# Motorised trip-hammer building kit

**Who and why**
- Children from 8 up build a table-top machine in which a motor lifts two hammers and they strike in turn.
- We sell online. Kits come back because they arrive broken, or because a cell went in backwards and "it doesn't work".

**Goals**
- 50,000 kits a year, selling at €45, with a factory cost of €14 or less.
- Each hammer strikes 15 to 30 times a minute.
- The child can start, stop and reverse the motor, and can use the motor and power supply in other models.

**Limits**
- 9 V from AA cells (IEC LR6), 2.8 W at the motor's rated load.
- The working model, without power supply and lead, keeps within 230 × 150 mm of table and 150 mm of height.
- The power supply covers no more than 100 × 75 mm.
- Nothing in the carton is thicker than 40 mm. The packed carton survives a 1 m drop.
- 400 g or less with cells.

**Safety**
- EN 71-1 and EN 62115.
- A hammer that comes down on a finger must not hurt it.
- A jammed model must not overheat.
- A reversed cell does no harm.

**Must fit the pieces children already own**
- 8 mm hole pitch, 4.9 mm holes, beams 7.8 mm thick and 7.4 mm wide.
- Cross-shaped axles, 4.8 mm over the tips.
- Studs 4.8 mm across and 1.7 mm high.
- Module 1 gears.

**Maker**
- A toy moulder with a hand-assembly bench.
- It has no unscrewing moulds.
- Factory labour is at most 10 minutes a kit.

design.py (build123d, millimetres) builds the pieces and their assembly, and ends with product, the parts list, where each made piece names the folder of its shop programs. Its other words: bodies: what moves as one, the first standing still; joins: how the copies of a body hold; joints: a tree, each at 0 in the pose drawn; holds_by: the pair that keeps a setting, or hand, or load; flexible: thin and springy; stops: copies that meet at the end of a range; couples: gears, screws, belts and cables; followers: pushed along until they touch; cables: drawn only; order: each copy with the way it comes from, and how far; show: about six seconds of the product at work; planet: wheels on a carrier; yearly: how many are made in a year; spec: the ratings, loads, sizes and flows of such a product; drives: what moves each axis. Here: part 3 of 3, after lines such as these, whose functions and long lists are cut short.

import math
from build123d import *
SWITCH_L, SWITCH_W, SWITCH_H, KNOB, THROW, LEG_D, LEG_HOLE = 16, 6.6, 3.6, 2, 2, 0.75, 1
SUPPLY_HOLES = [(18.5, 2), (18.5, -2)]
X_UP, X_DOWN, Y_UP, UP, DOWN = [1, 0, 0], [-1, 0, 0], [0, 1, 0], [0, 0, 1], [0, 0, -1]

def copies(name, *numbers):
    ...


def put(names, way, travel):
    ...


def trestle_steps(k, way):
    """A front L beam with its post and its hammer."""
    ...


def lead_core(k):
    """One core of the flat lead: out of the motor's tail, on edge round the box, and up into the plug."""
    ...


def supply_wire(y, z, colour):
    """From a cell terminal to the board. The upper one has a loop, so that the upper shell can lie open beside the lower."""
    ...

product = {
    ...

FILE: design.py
    # The motor gives 0.036 N m at 275 rpm and stalls at 0.11 N m; 15 : 1 at 80% follows. The hammers ask about 0.02 N m.
    # There is no clutch: the ratings are the motor's, and a cam held fast twists the long axle from about 0.3 N m
    "drives": [{"joint": "cam shaft", "by": ["Motor can-1", "Motor rotor-1"], "rated": 0.44, "peak": 1.3, "speed": 110, "brake": False}],
    # Supply: one rail, 9 V from six AA cells in series, by the red and black wires to the switch board, through a resettable fuse that holds 0.75 A.
    # Motor, 0.31 A running and 0.85 A stalled: driven by the reversing slide switch, through the pad, the plug and the lead's two inner cores.
    # A second resettable fuse, on the motor, holds 0.25 A and trips at 0.5 A; the hammers draw 0.1 A, and the rated load passes for a while.
    # With cells, fuses and lead in series a stall draws 0.7 A on fresh cells and 0.55 A at 7.5 V; on flatter ones the motor takes under 2.7 W, and its heat lowers the trip.
    # The lead's outer cores carry the unswitched 9 V to the plug's top, and end sealed in the motor's lead stop. Stop: the switch's middle position. No brake, encoder or sensor.
    # The lead is one flat cable, squeezed to 1.1 under the plug's cap; its four cores are listed singly
    "cables": [*[lead_core(k) for k in range(4)], *[supply_wire(y, z, colour) for (y, z), colour in zip(SUPPLY_HOLES, ("red", "black"))]],
    # The lead, with its stop moulded on, is soldered to the motor's board and threaded through the shell before the plug is shut on it; only the stop is listed
    "order": [
        {"put": ["Frame-1"]},
        {"group": "right trestle", "steps": trestle_steps(1, 1)},
        put("@right trestle", UP, 80),
        {"group": "left trestle", "steps": trestle_steps(2, -1)},
        put("@left trestle", UP, 140),
        put(copies("Long pin", 1, 2), X_UP, 18),
        put(copies("Long pin", 3, 4), X_DOWN, 18),
        put("Beam 15-1", X_UP, 10),
        put("Beam 15-2", X_DOWN, 10),
        put("Corner connector-1", X_DOWN, 8),
        put("Corner connector-2", X_UP, 8),
        put("Beam 5-3", Y_UP, 10),
        put(copies("Friction pin", 5, 6), X_DOWN, 10),
        put(copies("Friction pin", 7, 8), X_UP, 10),
        put("L beam-3", X_DOWN, 10),
        put("L beam-4", X_UP, 10),
        put("Friction pin-9", X_UP, 10),
        put(copies("Friction pin", 10, 11), X_DOWN, 10),
        put("Beam 9-2", X_DOWN, 10),
        {"group": "cam shaft", "steps": [
            {"put": ["Axle 12-1"]},
            {"group": "right cam", "steps": [{"put": ["Beam 5-1"]}, put("Crank-1", X_UP, 10)]},
            put("@right cam", X_UP, 58),
            {"group": "left cam", "steps": [{"put": ["Beam 5-2"]}, put("Crank-2", X_DOWN, 10)]},
            put("@left cam", X_DOWN, 34),
            put("Gear 40-1", X_UP, 34),
        ]},
        put("@cam shaft", X_UP, 18),
        {"group": "right tower", "steps": [
            {"put": ["Beam 9-1"]},
            put("Friction pin-12", X_UP, 10),
            {"group": "motor", "steps": [
                # The gearbox is stacked on the can motor, shaft up: each planet is meshed singly, in view, and the posts then find the bores.
                {"put": ["Motor can-1", "Motor rotor-1"]},
                put("Sun gear-1", X_DOWN, 6),
                {"group": "lead", "steps": [{"put": ["Motor board-1"]}, put("Lead stop-1", X_UP, 4)]},
                put("@lead", X_UP, 4),
                put("Ring gear-1", X_DOWN, 12),
                *[put(name, X_DOWN, 10) for name in copies("Planet", 1, 2, 3)],
                put("Middle carrier-1", X_DOWN, 10),
                *[put(name, X_DOWN, 6) for name in copies("Planet", 4, 5, 6)],
                put("Output carrier-1", X_DOWN, 6),
                put("Motor housing-1", X_DOWN, 50),
                put("Motor shell-1", X_UP, 40),
                put("Motor screw-1", DOWN, 8),
                put("Axle 4-1", X_DOWN, 10),
            ]},
            put("@motor", X_UP, 26),
            put("Long pin-5", X_DOWN, 18),
        ]},
        put("@right tower", X_UP, 26),
        put("Bush-1", X_UP, 18),
        put("Bush-2", X_DOWN, 10),
        put("Friction pin-17", X_DOWN, 10),
        put("Gear guard-1", X_DOWN, 18),  # before the lay shaft, whose gears slide into it
        {"group": "lay shaft", "steps": [{"put": ["Axle 5-1"]}, put("Gear 8-1", X_DOWN, 20), put("Gear 24-1", X_DOWN, 12)]},
        {"put": ["@lay shaft"], "path": [[-32, 0, 0], [0, 0, 4], [0, 60, 0]]},  # in from behind, over the guard's edge, down and home
        put("Bush-3", X_UP, 16),
        put("Gear 8-2", X_DOWN, 10),
        {"group": "battery box", "steps": [
            {"put": ["Lower box shell-1"]},
            put([*copies("Cell bridge", 3, 4), "Layer bridge-1", "Cell terminal-2"], UP, 16),
            put("Cell cradle-1", UP, 14),
            {"group": "board", "steps": [
                {"put": ["Switch board-1"]},
                put(["Switch case-1", "Switch knob-1"], X_UP, 4),
                {"group": "pad", "steps": [{"put": ["Connector pad-1"]}, put(copies("Pad contact", 1, 2, 3, 4), X_DOWN, 10)]},
                put("@pad", X_UP, 4),
            ]},
            put("@board", UP, 14),
            put("Slider-1", UP, 18),
            {"group": "upper half", "steps": [{"put": ["Upper box shell-1"]}, put([*copies("Cell bridge", 1, 2), "Cell terminal-1"], DOWN, 16)]},
            put("@upper half", UP, 14),
            put(copies("Box screw", 1, 2), DOWN, 24),
            put("Cell-1", [-0.15, 0, 1], 20),
            *[put(name, UP, 18) for name in copies("Cell", 2, 3)],
            put("Cell-4", [-0.15, 0, -1], 20),
            *[put(name, DOWN, 18) for name in copies("Cell", 5, 6)],
            {"put": ["Cell cover-1"], "path": [[-2, 0, 0], [0, 0, 10]]},
            {"put": ["Cell cover-2"], "path": [[-2, 0, 0], [0, 0, -10]]},
        ]},
        put("@battery box", UP, 60),
        {"group": "plug", "steps": [
            {"put": ["Plug body-1"]},
            put(copies("Plug contact", 1, 2, 3, 4), X_UP, 8),
            {"group": "cap", "steps": [{"put": ["Plug cap-1"]}, put(copies("Cap contact", 1, 2, 3, 4), X_DOWN, 10)]},
            put("@cap", X_UP, 8),
        ]},
        put("@plug", X_UP, 6),
    ],
    "show": [
        {"move": {"slider": THROW}, "seconds": 0.4},
        {"move": {"cam shaft": 720}, "seconds": 6.5, "steady": True},
        {"move": {"slider": 0}, "seconds": 0.4},
    ],
    "spec": {"grams": 332, "volts": 9, "watts": 2.8, "use": "toy"},
}
